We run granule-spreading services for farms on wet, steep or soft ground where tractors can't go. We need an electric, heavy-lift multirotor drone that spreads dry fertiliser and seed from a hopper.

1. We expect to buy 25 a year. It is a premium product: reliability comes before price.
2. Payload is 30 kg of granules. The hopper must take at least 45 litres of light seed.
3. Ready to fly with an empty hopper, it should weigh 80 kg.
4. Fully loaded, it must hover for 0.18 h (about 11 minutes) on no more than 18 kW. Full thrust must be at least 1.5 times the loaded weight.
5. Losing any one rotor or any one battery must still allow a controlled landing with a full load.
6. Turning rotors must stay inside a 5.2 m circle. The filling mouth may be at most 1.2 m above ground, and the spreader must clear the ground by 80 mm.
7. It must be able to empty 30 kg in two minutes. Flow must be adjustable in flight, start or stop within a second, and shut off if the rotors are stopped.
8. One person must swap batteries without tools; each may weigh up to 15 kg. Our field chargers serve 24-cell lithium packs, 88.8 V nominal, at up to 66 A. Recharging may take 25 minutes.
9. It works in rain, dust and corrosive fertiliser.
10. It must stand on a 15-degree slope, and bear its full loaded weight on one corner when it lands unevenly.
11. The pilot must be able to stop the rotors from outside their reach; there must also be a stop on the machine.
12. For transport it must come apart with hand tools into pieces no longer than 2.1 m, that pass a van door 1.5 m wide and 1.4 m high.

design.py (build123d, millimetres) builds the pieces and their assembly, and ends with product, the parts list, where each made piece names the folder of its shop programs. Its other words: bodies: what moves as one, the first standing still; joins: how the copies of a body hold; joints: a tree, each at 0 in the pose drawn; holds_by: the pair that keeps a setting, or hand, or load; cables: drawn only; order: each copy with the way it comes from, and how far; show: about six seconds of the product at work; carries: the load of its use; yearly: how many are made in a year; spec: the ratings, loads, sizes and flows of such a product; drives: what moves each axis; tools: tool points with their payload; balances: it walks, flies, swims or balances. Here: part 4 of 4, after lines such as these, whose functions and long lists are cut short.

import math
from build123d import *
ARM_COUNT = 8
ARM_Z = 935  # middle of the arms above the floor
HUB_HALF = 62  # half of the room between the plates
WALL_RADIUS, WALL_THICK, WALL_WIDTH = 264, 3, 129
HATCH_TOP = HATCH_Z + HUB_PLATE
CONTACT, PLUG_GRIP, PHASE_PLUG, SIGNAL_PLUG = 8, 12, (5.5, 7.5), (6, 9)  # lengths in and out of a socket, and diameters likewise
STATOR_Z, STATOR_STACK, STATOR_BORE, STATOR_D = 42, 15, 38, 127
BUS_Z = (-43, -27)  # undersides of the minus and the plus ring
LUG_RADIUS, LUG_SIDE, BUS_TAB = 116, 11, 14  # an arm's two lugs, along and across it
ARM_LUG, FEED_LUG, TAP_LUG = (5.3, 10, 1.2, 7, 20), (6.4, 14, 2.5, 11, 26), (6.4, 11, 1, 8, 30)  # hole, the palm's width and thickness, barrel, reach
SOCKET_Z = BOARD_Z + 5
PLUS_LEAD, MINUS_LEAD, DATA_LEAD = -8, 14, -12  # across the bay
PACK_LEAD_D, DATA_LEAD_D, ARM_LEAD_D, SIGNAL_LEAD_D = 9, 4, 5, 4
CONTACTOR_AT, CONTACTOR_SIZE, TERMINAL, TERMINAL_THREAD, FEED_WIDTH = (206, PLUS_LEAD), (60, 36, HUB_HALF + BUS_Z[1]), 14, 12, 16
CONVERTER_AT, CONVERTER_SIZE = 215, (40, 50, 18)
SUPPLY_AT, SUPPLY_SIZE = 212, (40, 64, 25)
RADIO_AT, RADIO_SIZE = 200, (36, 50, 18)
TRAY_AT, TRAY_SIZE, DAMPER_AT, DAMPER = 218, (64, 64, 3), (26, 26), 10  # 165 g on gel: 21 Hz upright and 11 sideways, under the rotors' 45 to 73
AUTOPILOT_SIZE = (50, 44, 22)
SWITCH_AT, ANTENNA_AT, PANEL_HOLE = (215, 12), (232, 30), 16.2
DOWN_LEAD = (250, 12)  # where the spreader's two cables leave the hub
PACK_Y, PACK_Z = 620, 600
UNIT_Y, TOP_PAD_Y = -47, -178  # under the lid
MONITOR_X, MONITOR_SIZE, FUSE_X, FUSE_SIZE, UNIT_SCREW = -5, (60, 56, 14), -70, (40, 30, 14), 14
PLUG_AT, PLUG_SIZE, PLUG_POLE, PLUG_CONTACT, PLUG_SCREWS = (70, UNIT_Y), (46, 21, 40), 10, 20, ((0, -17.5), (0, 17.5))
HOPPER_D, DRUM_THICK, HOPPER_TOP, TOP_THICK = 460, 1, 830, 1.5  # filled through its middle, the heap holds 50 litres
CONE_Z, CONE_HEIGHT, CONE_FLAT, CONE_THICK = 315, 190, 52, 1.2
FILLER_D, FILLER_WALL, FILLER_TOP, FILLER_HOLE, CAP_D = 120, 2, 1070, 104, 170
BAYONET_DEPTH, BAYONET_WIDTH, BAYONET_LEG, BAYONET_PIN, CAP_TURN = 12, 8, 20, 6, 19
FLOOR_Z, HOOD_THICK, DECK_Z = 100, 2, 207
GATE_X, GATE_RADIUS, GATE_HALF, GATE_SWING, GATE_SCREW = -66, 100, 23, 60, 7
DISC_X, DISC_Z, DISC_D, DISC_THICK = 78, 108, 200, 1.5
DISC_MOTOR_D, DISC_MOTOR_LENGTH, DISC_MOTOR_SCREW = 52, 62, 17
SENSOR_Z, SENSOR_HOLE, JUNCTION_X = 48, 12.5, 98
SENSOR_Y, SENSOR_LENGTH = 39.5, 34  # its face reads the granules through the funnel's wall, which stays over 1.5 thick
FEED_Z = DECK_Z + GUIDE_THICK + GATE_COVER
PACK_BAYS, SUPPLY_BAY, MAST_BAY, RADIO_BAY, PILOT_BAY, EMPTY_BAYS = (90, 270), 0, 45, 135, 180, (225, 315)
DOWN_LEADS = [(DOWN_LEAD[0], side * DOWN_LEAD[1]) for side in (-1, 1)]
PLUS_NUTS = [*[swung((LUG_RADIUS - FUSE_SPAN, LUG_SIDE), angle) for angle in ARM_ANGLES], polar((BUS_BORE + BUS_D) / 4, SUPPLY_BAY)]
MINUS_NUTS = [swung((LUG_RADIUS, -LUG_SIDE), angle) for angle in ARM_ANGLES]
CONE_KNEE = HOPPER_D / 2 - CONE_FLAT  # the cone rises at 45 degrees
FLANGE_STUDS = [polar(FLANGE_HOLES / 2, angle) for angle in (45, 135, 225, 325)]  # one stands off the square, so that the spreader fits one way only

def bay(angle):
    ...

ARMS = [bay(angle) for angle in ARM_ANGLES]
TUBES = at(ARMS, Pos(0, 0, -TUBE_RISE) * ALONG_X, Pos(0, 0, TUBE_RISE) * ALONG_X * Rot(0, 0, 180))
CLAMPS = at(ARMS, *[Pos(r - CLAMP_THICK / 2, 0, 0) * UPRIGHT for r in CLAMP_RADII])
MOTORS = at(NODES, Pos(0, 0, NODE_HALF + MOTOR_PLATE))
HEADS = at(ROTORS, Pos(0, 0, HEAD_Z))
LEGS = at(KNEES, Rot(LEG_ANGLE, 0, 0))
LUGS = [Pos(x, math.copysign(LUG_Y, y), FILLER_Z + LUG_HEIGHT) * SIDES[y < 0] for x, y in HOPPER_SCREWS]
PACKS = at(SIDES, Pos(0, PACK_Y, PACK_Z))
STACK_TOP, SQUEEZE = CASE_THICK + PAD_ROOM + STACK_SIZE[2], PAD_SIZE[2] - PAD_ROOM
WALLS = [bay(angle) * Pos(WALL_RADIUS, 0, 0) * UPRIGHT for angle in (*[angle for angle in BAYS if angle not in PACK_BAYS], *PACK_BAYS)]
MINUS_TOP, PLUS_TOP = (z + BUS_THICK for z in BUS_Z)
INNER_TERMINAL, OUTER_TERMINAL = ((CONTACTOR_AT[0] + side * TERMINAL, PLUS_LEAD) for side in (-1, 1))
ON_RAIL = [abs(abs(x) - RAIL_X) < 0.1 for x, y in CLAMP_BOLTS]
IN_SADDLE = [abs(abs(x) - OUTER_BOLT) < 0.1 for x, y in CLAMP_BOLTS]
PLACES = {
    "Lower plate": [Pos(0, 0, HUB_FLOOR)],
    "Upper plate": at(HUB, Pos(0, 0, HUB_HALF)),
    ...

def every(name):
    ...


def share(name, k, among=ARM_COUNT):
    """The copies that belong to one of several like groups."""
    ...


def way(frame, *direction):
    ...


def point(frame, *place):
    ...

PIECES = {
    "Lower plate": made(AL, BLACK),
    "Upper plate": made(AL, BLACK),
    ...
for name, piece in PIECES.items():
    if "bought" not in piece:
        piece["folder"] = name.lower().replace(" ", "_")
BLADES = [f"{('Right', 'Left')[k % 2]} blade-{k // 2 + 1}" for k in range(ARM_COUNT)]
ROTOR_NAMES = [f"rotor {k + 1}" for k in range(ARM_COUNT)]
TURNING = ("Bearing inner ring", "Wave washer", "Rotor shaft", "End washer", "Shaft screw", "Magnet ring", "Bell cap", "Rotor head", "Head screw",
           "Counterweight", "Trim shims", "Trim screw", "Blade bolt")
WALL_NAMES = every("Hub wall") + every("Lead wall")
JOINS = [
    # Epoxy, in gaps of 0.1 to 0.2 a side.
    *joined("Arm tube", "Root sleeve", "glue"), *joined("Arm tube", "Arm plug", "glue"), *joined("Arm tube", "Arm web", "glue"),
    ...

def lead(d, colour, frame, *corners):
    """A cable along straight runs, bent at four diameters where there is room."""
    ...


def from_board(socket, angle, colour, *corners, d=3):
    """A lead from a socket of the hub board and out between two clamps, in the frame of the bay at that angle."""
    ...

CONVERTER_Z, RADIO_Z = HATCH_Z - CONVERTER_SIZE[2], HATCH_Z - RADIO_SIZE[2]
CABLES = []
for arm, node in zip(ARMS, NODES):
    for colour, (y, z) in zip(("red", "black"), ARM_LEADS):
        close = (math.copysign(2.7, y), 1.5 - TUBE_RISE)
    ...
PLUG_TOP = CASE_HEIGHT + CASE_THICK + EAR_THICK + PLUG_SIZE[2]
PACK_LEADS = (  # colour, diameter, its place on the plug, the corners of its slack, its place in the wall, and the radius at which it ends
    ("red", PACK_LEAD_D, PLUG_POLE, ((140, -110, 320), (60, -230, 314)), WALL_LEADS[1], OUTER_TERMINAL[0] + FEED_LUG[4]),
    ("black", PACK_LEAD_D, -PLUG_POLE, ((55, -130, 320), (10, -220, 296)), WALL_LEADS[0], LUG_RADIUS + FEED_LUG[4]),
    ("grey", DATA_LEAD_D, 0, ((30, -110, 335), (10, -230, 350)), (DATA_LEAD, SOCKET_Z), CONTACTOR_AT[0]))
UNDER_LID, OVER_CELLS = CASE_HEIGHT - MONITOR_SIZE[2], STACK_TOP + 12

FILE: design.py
for pack, angle, letter in zip(PACKS, PACK_BAYS, "AB"):
    for colour, d, pole, slack, (across, z), end in PACK_LEADS:
        x, y = PLUG_AT[0] + pole, PLUG_AT[1]
        inward = [(-across, radius - PACK_Y, ARM_Z + z - PACK_Z) for radius in (WALL_RADIUS + 50, end)]
        CABLES.append(lead(d, colour, pack, (x, y, PLUG_TOP), (x, y, slack[0][2] + 10), *slack, *inward))
    # In the pack: flat straps from the cells through fuse and monitor to the socket, the balance ribbon with the thermistor's pair, and the monitor's data lead.
    for colour, d, start, end in (("red", 3, (-30, -28), (FUSE_X, UNIT_Y + 7)), ("black", 3, (-60, -70), (MONITOR_X - 10, -70)), ("grey", 2, (50, -70), (MONITOR_X + 15, -70))):
        CABLES.append(lead(d, colour, pack, (*start, STACK_TOP), (*start, OVER_CELLS), (*end, OVER_CELLS), (*end, UNDER_LID)))
    z, x = UNDER_LID + 5, PLUG_AT[0] + PLUG_POLE
    CABLES.append(lead(3, "red", pack, (FUSE_X, UNIT_Y + FUSE_SIZE[1] / 2, z), (FUSE_X, -12, z), (x, -12, z), (x, UNIT_Y + PLUG_SIZE[1] / 2, z)))
    CABLES += [lead(3, colour, pack, (MONITOR_X + MONITOR_SIZE[0] / 2, y, z), (PLUG_AT[0] - PLUG_SIZE[0] / 2, y, z)) for colour, y in (("black", UNIT_Y + 4), ("grey", UNIT_Y - 4))]
    x, y, z = OUTER_TERMINAL[0], PLUS_LEAD - TAP_LUG[4], BUS_Z[1] + FEED_LUG[2] + TAP_LUG[3] / 2
    CABLES += [lead(2, "red", bay(angle), (x, y, z), (x, y - 8, z), (x, y - 8, 10), (x, -20, 34), (x, -20, CONVERTER_Z)),
               lead(2, "black", bay(angle), (LUG_RADIUS, MINUS_LEAD, MINUS_TOP + 5), (LUG_RADIUS, MINUS_LEAD, -10), (175, MINUS_LEAD, 0), (CONVERTER_AT + 10, MINUS_LEAD, 0), (CONVERTER_AT + 10, MINUS_LEAD, CONVERTER_Z)),
               from_board(f"pack {letter}", angle, "grey", (180, DATA_LEAD, SOCKET_Z), (CONTACTOR_AT[0], DATA_LEAD, SOCKET_Z), d=DATA_LEAD_D),
               from_board(f"supply {letter}", angle, "red", (178, 10, 52), (CONVERTER_AT - CONVERTER_SIZE[0] / 2, 10, 52)),
               from_board(f"coil {letter}", angle, "grey", (CONTACTOR_AT[0], 5, 10), (CONTACTOR_AT[0], 5, BUS_Z[1]))]
x, y, z = PLUS_NUTS[-1][0] + TAP_LUG[4], 6, PLUS_TOP + TAP_LUG[3] / 2
CABLES += [lead(3, "red", bay(SUPPLY_BAY), (x, 0, z), (135, 0, z), (170, -y, -48), (SUPPLY_AT - SUPPLY_SIZE[0] / 2, -y, -48)),
           lead(3, "black", bay(SUPPLY_BAY), (*MINUS_NUTS[0], MINUS_TOP + 3), (*MINUS_NUTS[0], -24), (135, 12, -24), (170, y, -48), (SUPPLY_AT - SUPPLY_SIZE[0] / 2, y, -48))]
CABLES += [from_board(socket, angle, "grey", (180, SWITCH_AT[1], 33), (SWITCH_AT[0] - 7, SWITCH_AT[1], 33)) for socket, angle in (("stop", SUPPLY_BAY), ("key", PILOT_BAY))]
CABLES += [from_board("receiver", MAST_BAY, "grey", (*SWITCH_AT, SOCKET_Z), (*SWITCH_AT, HATCH_TOP - 16))]
CABLES += [from_board(socket, RADIO_BAY, "grey", (RADIO_AT - 8, y, SOCKET_Z), (RADIO_AT - 8, y, RADIO_Z)) for socket, y in (("radio", -8), ("cut", 8))]
CABLES += [from_board(socket, PILOT_BAY, "grey", (TRAY_AT, y, SOCKET_Z - 15), (TRAY_AT, y, DAMPER + TRAY_SIZE[2] + AUTOPILOT_SIZE[2] - HUB_HALF)) for socket, y in (("autopilot", -12), ("throttle", -2))]

CABLES += [lead(2, "black", bay(RADIO_BAY), (RADIO_AT + 10, side * 15, RADIO_Z), (RADIO_AT + 10, side * 15, 30),
                (ANTENNA_AT[0], side * ANTENNA_AT[1], 30), (ANTENNA_AT[0], side * ANTENNA_AT[1], HATCH_TOP - 8)) for side in (-1, 1)]


def down_the_hopper(y):
    """From the hub's floor, along drum and cone, to the spreader's plug."""
    x = HOPPER_D / 2 + 5
    heights = ((DOWN_LEAD[0], HOPPER_TOP), (x, 760), (x, CONE_Z + CONE_KNEE - 3), (JUNCTION_X, CONE_Z + CONE_KNEE - 3 - x + JUNCTION_X), (JUNCTION_X, FEED_Z + 20))
    return [(r, y, z - ARM_Z) for r, z in heights]


CABLES += [lead(5, "black", bay(SUPPLY_BAY), (SUPPLY_AT, DOWN_LEAD[1], SUPPLY_SIZE[2] - HUB_HALF), (SUPPLY_AT, DOWN_LEAD[1], -14), (*DOWN_LEADS[1], -14), *down_the_hopper(DOWN_LEAD[1])),
           from_board("spreader", SUPPLY_BAY, "black", (*DOWN_LEADS[0], SOCKET_Z - 15), *down_the_hopper(-DOWN_LEAD[1]), d=4.5),
           lead(4, "black", Pos(0, 0, FEED_Z), (JUNCTION_X + 11, 0, 14), (132, 0, 14), (132, 0, -22), (DISC_X + DISC_MOTOR_D / 2, 0, -22)),
           lead(3, "black", Pos(0, 0, FEED_Z), (JUNCTION_X, 22, 12), (JUNCTION_X, 60, 12), (50, 92, SENSOR_Z), (0, 92, SENSOR_Z), (0, SENSOR_Y + SENSOR_LENGTH, SENSOR_Z)),
           lead(3, "black", Pos(0, 0, FEED_Z), (JUNCTION_X, -22, 12), (JUNCTION_X, -60, 6), (-50, -72, 6), (GATE_X, -72, -32), (GATE_X, -31, -32))]

# ---------------------------------------------------------------- order of assembly
ABOVE, BELOW = [0, 0, 1], [0, 0, -1]


def put(names, direction=ABOVE, travel=60, **more):
    return {"put": [names] if isinstance(names, str) else names, "from": direction, "travel": travel, **more}


def first(name):
    return {"put": [name]}


def built(group, steps, direction=ABOVE, travel=150):
    """Built aside, then put in as one."""
    return [{"group": group, "steps": steps}, put("@" + group, direction, travel)]


def one_by_one(name, travel, sign=1, which=slice(None)):
    """Each copy goes in along its own z axis."""
    return [put(copy, way(place, 0, 0, sign), travel) for copy, place in list(zip(every(name), PLACES[name]))[which]]


def tube_steps(k):
    return built(f"tube {k + 1}", [first(f"Arm tube-{k + 1}"), put(f"Root sleeve-{k + 1}", way(TUBES[k], 0, 0, -1), 110), put(f"Arm plug-{k + 1}", way(TUBES[k], 0, 0, 1), 55)])


def seat_steps(name, k, direction):
    """A clamp's foot or cap goes on with its dowel."""
    dowel = every("Seat dowel")[2 * k + (name == "Clamp cap")]
    return built(f"{name.lower()} {k + 1}", [first(f"{name}-{k + 1}"), put(dowel, direction, 15)], ABOVE, 40)


def arm_steps(k):
    """An arm is bonded in a jig with its clamps' middles, and laid on the dowels of its two feet; it lifts out once the upper plate is off."""
    middles = [step for n in (2 * k + 1, 2 * k + 2) for step in built(f"clamp {n}", [first(f"Clamp middle-{n}"), put(f"Clamp dowel-{n}", ABOVE, 20)], ABOVE, 40)]
    bungs = put([f"Power bung-{k + 1}", f"Signal bung-{k + 1}"], way(ARMS[k], -1, 0, 0), 15)
    return built(f"arm {k + 1}", [*tube_steps(2 * k), *middles, put(f"Arm web-{k + 1}"), *tube_steps(2 * k + 1), bungs], ABOVE, 160)


def wall_steps(k):
    leads = k - len(PLACES["Hub wall"])
    grommets = [put([*share("Wall grommet", leads, 2), f"Data grommet-{leads + 1}"], way(WALLS[k], 0, 0, 1), 10)] if leads >= 0 else []
    return built(f"wall {k + 1}", [first(WALL_NAMES[k]), put(f"Wall seal-{k + 1}", way(WALLS[k], 0, 0, -1), 10), *grommets], ABOVE, 140)


def hatch_steps(hatch, above, below):
    """A hatch goes on with what it carries."""
    return built(hatch.lower(), [first(hatch), *[put(above, ABOVE, 50)] * bool(above), *[put(names, BELOW, 50) for names in below]], ABOVE, 60)


def strut_steps(k):
    along = way(PLACES["Strut"][k], 0, 0, 1)
    return built(f"strut {k + 1}", [first(f"Strut-{k + 1}"), put(f"Strut socket-{2 * k + 2}", [-v for v in along], 50), put(f"Strut socket-{(2 * k + 2) % (2 * ARM_COUNT) + 1}", along, 50)])


def motor_steps(k):
    n, (outer, inner) = k + 1, (share(f"Bearing {ring} ring", k) for ring in ("outer", "inner"))
    return built(f"motor {n}", [
        first(f"Motor base-{n}"), put([outer[0], inner[0]], BELOW, 25), put([outer[1], inner[1]], ABOVE, 15), put(f"Motor guard-{n}", BELOW, 25), put(f"Stator-{n}", ABOVE, 45),
        put(f"Wave washer-{n}"), put(f"Rotor shaft-{n}", ABOVE, 75), put(f"End washer-{n}", BELOW, 20), put(f"Shaft screw-{n}", BELOW, 25),
        *built(f"bell {n}", [first(f"Magnet ring-{n}"), put(f"Bell cap-{n}", ABOVE, 10)], ABOVE, 90),
        put(f"Motor plate-{n}", BELOW, 20), put(f"Phase grommet-{n}", BELOW, 12), put(share("Motor screw", k), BELOW, 20)])


def head_steps(k):
    n, back = k + 1, way(HEADS[k], -1, 0, 0)
    return [*built(f"head {n}", [first(f"Rotor head-{n}"), *[put(f"{name}-{n}", back, 25) for name in ("Counterweight", "Trim shims", "Trim screw")]], ABOVE, 60),
            put(share("Head screw", k), ABOVE, 50), put(BLADES[k], way(HEADS[k], 1, 0, 0), 50), put(share("Blade bolt", k), ABOVE, 35)]


def cross_steps(k, knees):
    out = [way(PLACES["Knee"][knee - 1], 0, 0, 1) for knee in knees]
    return built(f"cross {k + 1}", [first(f"Cross tube-{k + 1}"), *[put(copy, d, 150) for copy, d in zip(share("Saddle", k, 2), out)],
                                    *[put(f"{name}-{knee}", d, 70) for name in ("Knee", "Knee cap") for knee, d in zip(knees, out)]], BELOW, 80)


def leg_steps(k):
    up, down = way(LEGS[k], 0, 0, 1), way(LEGS[k], 0, 0, -1)
    return built(f"leg {k + 1}", [first(f"Leg-{k + 1}"), put(f"Leg socket-{k + 1}", up, 120), put(f"Skid tee-{k + 1}", down, 50)], down, 100)


def side_steps(k, direction):
    return built(f"side {k + 1}", [first(f"Case side-{k + 1}"), put(share("Lid nut", k, 4), BELOW, 10)], direction, 30)


def pack_steps(k):
    n, pads, (right, left, out) = k + 1, share("Foam pad", k, 2), (way(PACKS[k], *d) for d in ((1, 0, 0), (-1, 0, 0), (0, 1, 0)))
    inward, six = [-v for v in out], slice(6 * k, 6 * n)
    return [
        *built(f"carrier {n}", [first(f"Carrier yoke-{n}"), put(f"Knob nut-{n}", inward, 10),
                                put(f"Carrier side-{2 * n - 1}", right, 20), put(f"Carrier side-{2 * n}", left, 20)], out, 320),
        *one_by_one("Rivet", 15, which=six), put(share("Carrier bar", k, 2), BELOW, 40),
        *one_by_one("Bar pin", 20, which=slice(2 * k, 2 * n)), *one_by_one("Bar knob", 20, which=slice(2 * k, 2 * n)),
        *[put([f"Runner-{j}", f"Top guide-{j}"], d, 20) for j, d in ((2 * n - 1, left), (2 * n, right))],
        *one_by_one("Runner screw", 15, which=six), *one_by_one("Guide screw", 45, which=six),
        *built(f"pack {n}", [
            first(f"Case shell-{n}"), *side_steps(2 * k, right), *side_steps(2 * k + 1, left), put(f"Case front-{n}", out, 40),
            put(f"Grip screw-{n}", inward, 20), put(f"Grip knob-{n}", out, 20), put(f"Pack vent-{n}", inward, 15),
            put(pads[0], ABOVE, 400), *[{"put": [pad], "path": [[18 * v for v in d], [0, 0, 400]]} for pad, d in zip(pads[1:], (left, inward, right, out))],
            put(f"Cell stack-{n}", ABOVE, 400), put(pads[5], ABOVE, 220),
            *built(f"lid {n}", [first(f"Case lid-{n}"), put(f"Pack socket-{n}", ABOVE, 30), put([f"Pack monitor-{n}", f"Pack fuse-{n}", pads[6]], BELOW, 20),
                                put(share("Module screw", k, 2) + share("Pack plug screw", k, 2), ABOVE, 15), put(share("Pack plug nut", k, 2), BELOW, 30)], ABOVE, 200),
            put([f"Pack handle-{n}", *share("Lid screw", k, 2)], ABOVE, 15), put(share("Handle screw", k, 2), ABOVE, 15)], out, 320),
        put(f"Pack knob-{n}", out, 20), put(f"Pack plug-{n}", ABOVE, PLUG_CONTACT + 5)]


RAIL_FEET = [copy for copy, rail in zip(every("Foot screw"), [rail for rail, saddle in zip(ON_RAIL, IN_SADDLE) if not saddle]) if rail]
FLOOR_SCREWS, HATCH_UNIT_SCREWS = every("Unit screw")[:-6], every("Unit screw")[-6:]
ORDER = [
    first("Lower plate-1"), *[step for k in range(len(CLAMPS)) for step in seat_steps("Clamp foot", k, ABOVE)],
    put([copy for copy in every("Foot screw") if copy not in RAIL_FEET], BELOW, 25), put(every("Rail"), BELOW, 60), put(RAIL_FEET, BELOW, 50),
    *cross_steps(0, (1, 4)), *cross_steps(1, (3, 2)), put(every("Saddle screw"), ABOVE, 25), put(every("Saddle bolt"), BELOW, 90),
    *built("bus carrier", [first("Bus carrier-1"), put(every("Post insert"), ABOVE, 15), put("Tube seal-1", BELOW, 15, in_place="opened")]), put(share("Post screw", 0, 4), BELOW, 20),
    put(every("Floor gland") + every("Hub vent"), BELOW, 15), put(every("Gland nut"), ABOVE, 15),
    put(every("Contactor") + ["Spreader converter-1"] + every("Damper")), put("Avionics tray-1"), put(FLOOR_SCREWS), put("Flight controller-1"),
    *built("minus ring", [first("Bus ring-1"), put(every("Bus nut")[:ARM_COUNT] + every("Feed nut"), BELOW, 10)], ABOVE, 120), put(share("Post screw", 1, 4), ABOVE, 80),
    *built("plus ring", [first("Plus ring-1"), put(every("Bus nut")[ARM_COUNT:], BELOW, 10)], ABOVE, 120), put(share("Post screw", 2, 4), ABOVE, 80), put(every("Arm fuse")),
    *[step for k in range(ARM_COUNT) for step in arm_steps(k)], *[step for k in range(len(CLAMPS)) for step in seat_steps("Clamp cap", k, BELOW)],
    *[step for k in range(ARM_COUNT) for step in wall_steps(k)],
    put(every("Arm lug") + every("Feed lug"), ABOVE, 120), put(every("Tap fuse"), ABOVE, 120), put(every("Bus screw") + every("Feed screw"), ABOVE, 120),
    put("Hub board-1"), put(share("Post screw", 3, 4), ABOVE, 60), put("Upper plate-1", ABOVE, 20), put(every("Clamp bolt"), ABOVE, 120),
    put(every("Node plate"), BELOW, 40), put([copy for k in range(ARM_COUNT) for copy in share("Plug screw", k)[:2]], BELOW, 25),
    put(every("Speed controller") + every("Node post"), ABOVE, 100), put(every("Controller screw"), BELOW, 20),
    *one_by_one("Arm connector", CONTACT + 1), *one_by_one("Phase plug", CONTACT + 1), put(every("Signal plug"), ABOVE, CONTACT + 1),
    *[step for k in range(ARM_COUNT) for step in strut_steps(k)], *[step for k in range(ARM_COUNT) for step in motor_steps(k)],
    put([copy for k in range(ARM_COUNT) for copy in share("Plug screw", k)[2:] + share("Socket screw", k)[2:]], ABOVE, 25),
    put([copy for k in range(ARM_COUNT) for copy in share("Socket screw", k)[:2]] + every("Motor bolt"), BELOW, 90),
    *built("hopper", [*built("neck", [first("Neck flange-1"), put(every("Flange stud"), ABOVE, 20), put("Neck-1")]), put("Hopper cone-1"),
                      *[put(copy, way(place, 0, 1, 0), 20) for copy, place in zip(every("Cone rib"), PLACES["Cone rib"])],
                      put("Hopper drum-1"), put("Hopper top-1"), put("Filler tube-1"),
                      *[step for k in range(len(LUGS)) for step in built(f"lug {k + 1}", [first(f"Hopper lug-{k + 1}"), put(f"Hopper nut-{k + 1}", BELOW, 10)])],
                      put(every("Cable clip"), [1, 0, 0], 20)], BELOW, 280),
    put(every("Hopper washer"), ABOVE, 140), put(every("Hopper screw"), ABOVE, 140), put(every("Hatch gasket"), ABOVE, 20), put("Cover gasket-1", ABOVE, 100),
    *[step for k, unit in enumerate(("Stop button-1", "Arming switch-1", "Satellite receiver-1")) for step in hatch_steps(f"Switch hatch-{k + 1}", [unit], [f"Panel nut-{k + 1}"])],
    *[step for k in (0, 1) for step in hatch_steps(f"Converter hatch-{k + 1}", [], [f"Avionics converter-{k + 1}", HATCH_UNIT_SCREWS[2 * k:2 * k + 2]])],
    *hatch_steps("Antenna hatch-1", every("Antenna"), ["Radio-1", HATCH_UNIT_SCREWS[4:]]), put(every("Plain hatch"), ABOVE, 20), put(every("Hatch screw"), ABOVE, 15),
    *built("cover", [first("Hub cover-1"), put("Tube seal-2", ABOVE, 15, in_place="opened")], ABOVE, 100), put(every("Cover screw"), ABOVE, 15),
    *built("sieve", [first("Sieve-1"), put("Sieve bail-1")], ABOVE, 260),
    {"group": "cap", "steps": [first("Filler cap-1"), put("Cap seal-1", BELOW, 30, in_place="opened")]},
    put("@cap", ABOVE, 40, turn={"at": [0, 0, FILLER_TOP], "axis": ABOVE, "angle": CAP_TURN}),
    *built("spreader", [
        first("Hood-1"), put(every("Deck nut"), BELOW, 10), put("Spreader floor-1", BELOW),
        *built("servo", [{"put": ["Servo case-1", "Servo horn-1"]}], BELOW, 20),
        put("Gate guide-1"), put("Gate-1"), put(every("Gate screw"), ABOVE, 10),
        *built("feed", [first("Gate cover-1"), put("Feed tube-1"), put("Feed flange-1"), put("Funnel-1", ABOVE, 100), put("Level sensor-1", [0, 1, 0], 30),
                        put("Gate wiper-1", BELOW, 10)], ABOVE, 20),
        *built("chute", [first("Chute-1"), put(every("Chute insert"), ABOVE, 15)], [1, 0, 0], 200),
        *built("disc drive", [*built("disc", [first("Disc-1"), put(["Disc hub-1", *every("Vane")])]), put(["Disc motor-1", "Disc shaft-1"], ABOVE, 30), put("Disc screw-1", [1, 0, 0], 15)], [1, 0, 0], 220),
        put(every("Deck screw"), ABOVE, 100), put(every("Servo screw"), BELOW, 50),
        *[{"put": [copy], "path": [[0, 0, 10], [-60, 0, 0]]} for copy in every("Servo nut")], put("Spreader plug-1", ABOVE, 100), put("Neck gasket-1", ABOVE, 10)], BELOW, 30),
    *[{"put": [copy], "path": [[0, 0, -10], [2 * x, 2 * y, 0]]} for copy, (x, y) in zip(every("Flange nut"), FLANGE_STUDS)],
    *[step for k in range(4) for step in leg_steps(k)], *one_by_one("Leg bolt", 90), *one_by_one("Leg nut", 20), put(every("Skid"), [1, 0, 0], 950),
    *one_by_one("Skid cap", 30),
    *pack_steps(0), *pack_steps(1),
    *[step for k in range(ARM_COUNT) for step in head_steps(k)],
]

product = {
    "name": "Spreading octocopter",
    "yearly": 25,
    "pieces": PIECES,
    "bodies": {
        "frame": ["Lower plate-1"],
        **{body: [BLADES[k], *[copy for name in TURNING for copy in share(name, k)]] for k, body in enumerate(ROTOR_NAMES)},
        "gate": ["Servo horn-1", "Gate-1", *every("Gate screw")],
        "disc": ["Disc shaft-1", "Disc hub-1", "Disc screw-1", "Disc-1", *every("Vane")],
        "cap": ["Filler cap-1", "Cap seal-1"]},
    "joins": JOINS,
    "joints": [
        *[{"name": body, "type": "hinge", "on": "frame", "moves": body, "at": point(motor, 0, 0, STATOR_Z), "axis": [0, 0, (-1, 1)[k % 2]]} for k, (body, motor) in enumerate(zip(ROTOR_NAMES, MOTORS))],
        {"name": "gate", "type": "hinge", "on": "frame", "moves": "gate", "at": [GATE_X, 0, DECK_Z], "axis": ABOVE, "range": [0, GATE_SWING]},
        {"name": "disc", "type": "hinge", "on": "frame", "moves": "disc", "at": [DISC_X, 0, DISC_Z + DISC_MOTOR_LENGTH], "axis": BELOW},
        # A bayonet: at the end of this turn the cap lifts straight off.
        {"name": "cap", "type": "hinge", "on": "frame", "moves": "cap", "at": [0, 0, FILLER_TOP], "axis": ABOVE, "range": [0, CAP_TURN], "holds_by": ["Cap seal-1", "Filler tube-1"]}],
    "drives": [
        *[{"joint": body, "by": [f"Stator-{k + 1}", f"Magnet ring-{k + 1}"], "rated": 7, "peak": 11, "speed": 4400 * 6, "brake": False} for k, body in enumerate(ROTOR_NAMES)],
        {"joint": "gate", "by": ["Servo case-1", "Servo horn-1"], "rated": 2, "peak": 3, "speed": 150, "brake": False},
        {"joint": "disc", "by": ["Disc motor-1", "Disc shaft-1"], "rated": 0.7, "peak": 1.2, "speed": 1300 * 6, "brake": False}],
    "tools": [{"on": "Hopper cone-1", "at": [0, 0, 560], "payload_kg": 30}],
    "carries": [{"on": ["Hopper cone-1"], "newtons": 300}],
    "balances": True,
    # Supply rails and what hangs on them:
    # - Pack, 88.8 V: two of 22 Ah, each through its fuse (400 A), monitor and plug (350 A) and 25 mm2 leads to its contactor (350 A); 100 A each in loaded
    #   hover, 288 A at the drives' peak with the cells down to 80 V, 200 A in hover on one pack. Every heavy lead ends in a crimped lug under a screw.
    #   Each monitor has a balance ribbon to its cells and reports on the CAN bus; the contactors close only if both packs answer and lie within 1 V,
    #   and a monitor lets no more than 66 A flow back into its pack. A pack is recharged through its socket at that current, in about 20 minutes.
    # - Bus, 88.8 V: the two tinned rings behind the contactors. Each arm takes 25 A (72 A peak: 5.07 kW at the shaft, 88 %, 80 V) through its own fuse (80 A),
    #   a 6 mm2 pair in its lower tube and an XT90 to its speed controller (100 A), which has three plugged phase leads to the stator and reads the rotor's
    #   angle from them. No encoders, no brakes. Each controller takes its throttle from the flight controller by a pair of its own in the upper tube.
    # - Avionics, 24 V 3 A: one converter on each pack, tapped through a fuse ahead of its contactor, and joined by diodes on the hub board.
    #   The contactors latch: a reset, a blown fuse or a loose plug leaves them closed. The board closes each by a pulse, which needs stop button and key
    #   closed. The stop button, the key and the radio's relay (the pilot's own stop button, from outside the rotors) each feed the trip coils directly,
    #   and so stop rotors and disc. The key only allows the bus: the pilot makes it live by radio, once everybody has left the ring.
    #   The gate's servo hangs on this rail, so that it shuts after a stop, and opens for emptying with the rotors dead.
    #   The helper's handheld stop reaches the flight controller by the radio, and is obeyed only while the craft stands.
    #   On the hub board, each kind of lead has a plug series or a pin count of its own.
    # - 5 V 1.5 A, from the hub board: flight controller, radio, satellite receiver and the monitors' data side, each by one lead that also carries
    #   the CAN bus (250 kbit/s, ended at both ends). The flight controller has a second, separately fused 5 V. Two coaxial leads join the radio to its antennas.
    # - Spreader, 24 V 8 A: its own converter, tapped from the bus through a fuse. A power and a signal cable run down the hopper to the sealed plug, and
    #   from there one lead each to the disc motor (driver and Hall sensors inside), the gate's servo and the level sensor.
    "cables": CABLES,
    "order": ORDER,
    "show": [
        {"move": {body: 720 for body in ROTOR_NAMES}, "seconds": 1.5, "steady": True},
        {"move": {**{body: 1800 for body in ROTOR_NAMES}, "disc": 720, "gate": GATE_SWING}, "seconds": 1.5, "steady": True},
        {"move": {**{body: 3240 for body in ROTOR_NAMES}, "disc": 1800}, "seconds": 2, "steady": True},
        {"move": {**{body: 3960 for body in ROTOR_NAMES}, "disc": 2160, "gate": 0}, "seconds": 1, "steady": True}],
    "spec": {"grams": 80000, "volts": 88.8, "watts": 18000, "run_hours": 0.18,
             "loads": [{"on": "Rotor head-1", "newtons": 250, "way": ABOVE}]},  # a rotor's peak thrust
}
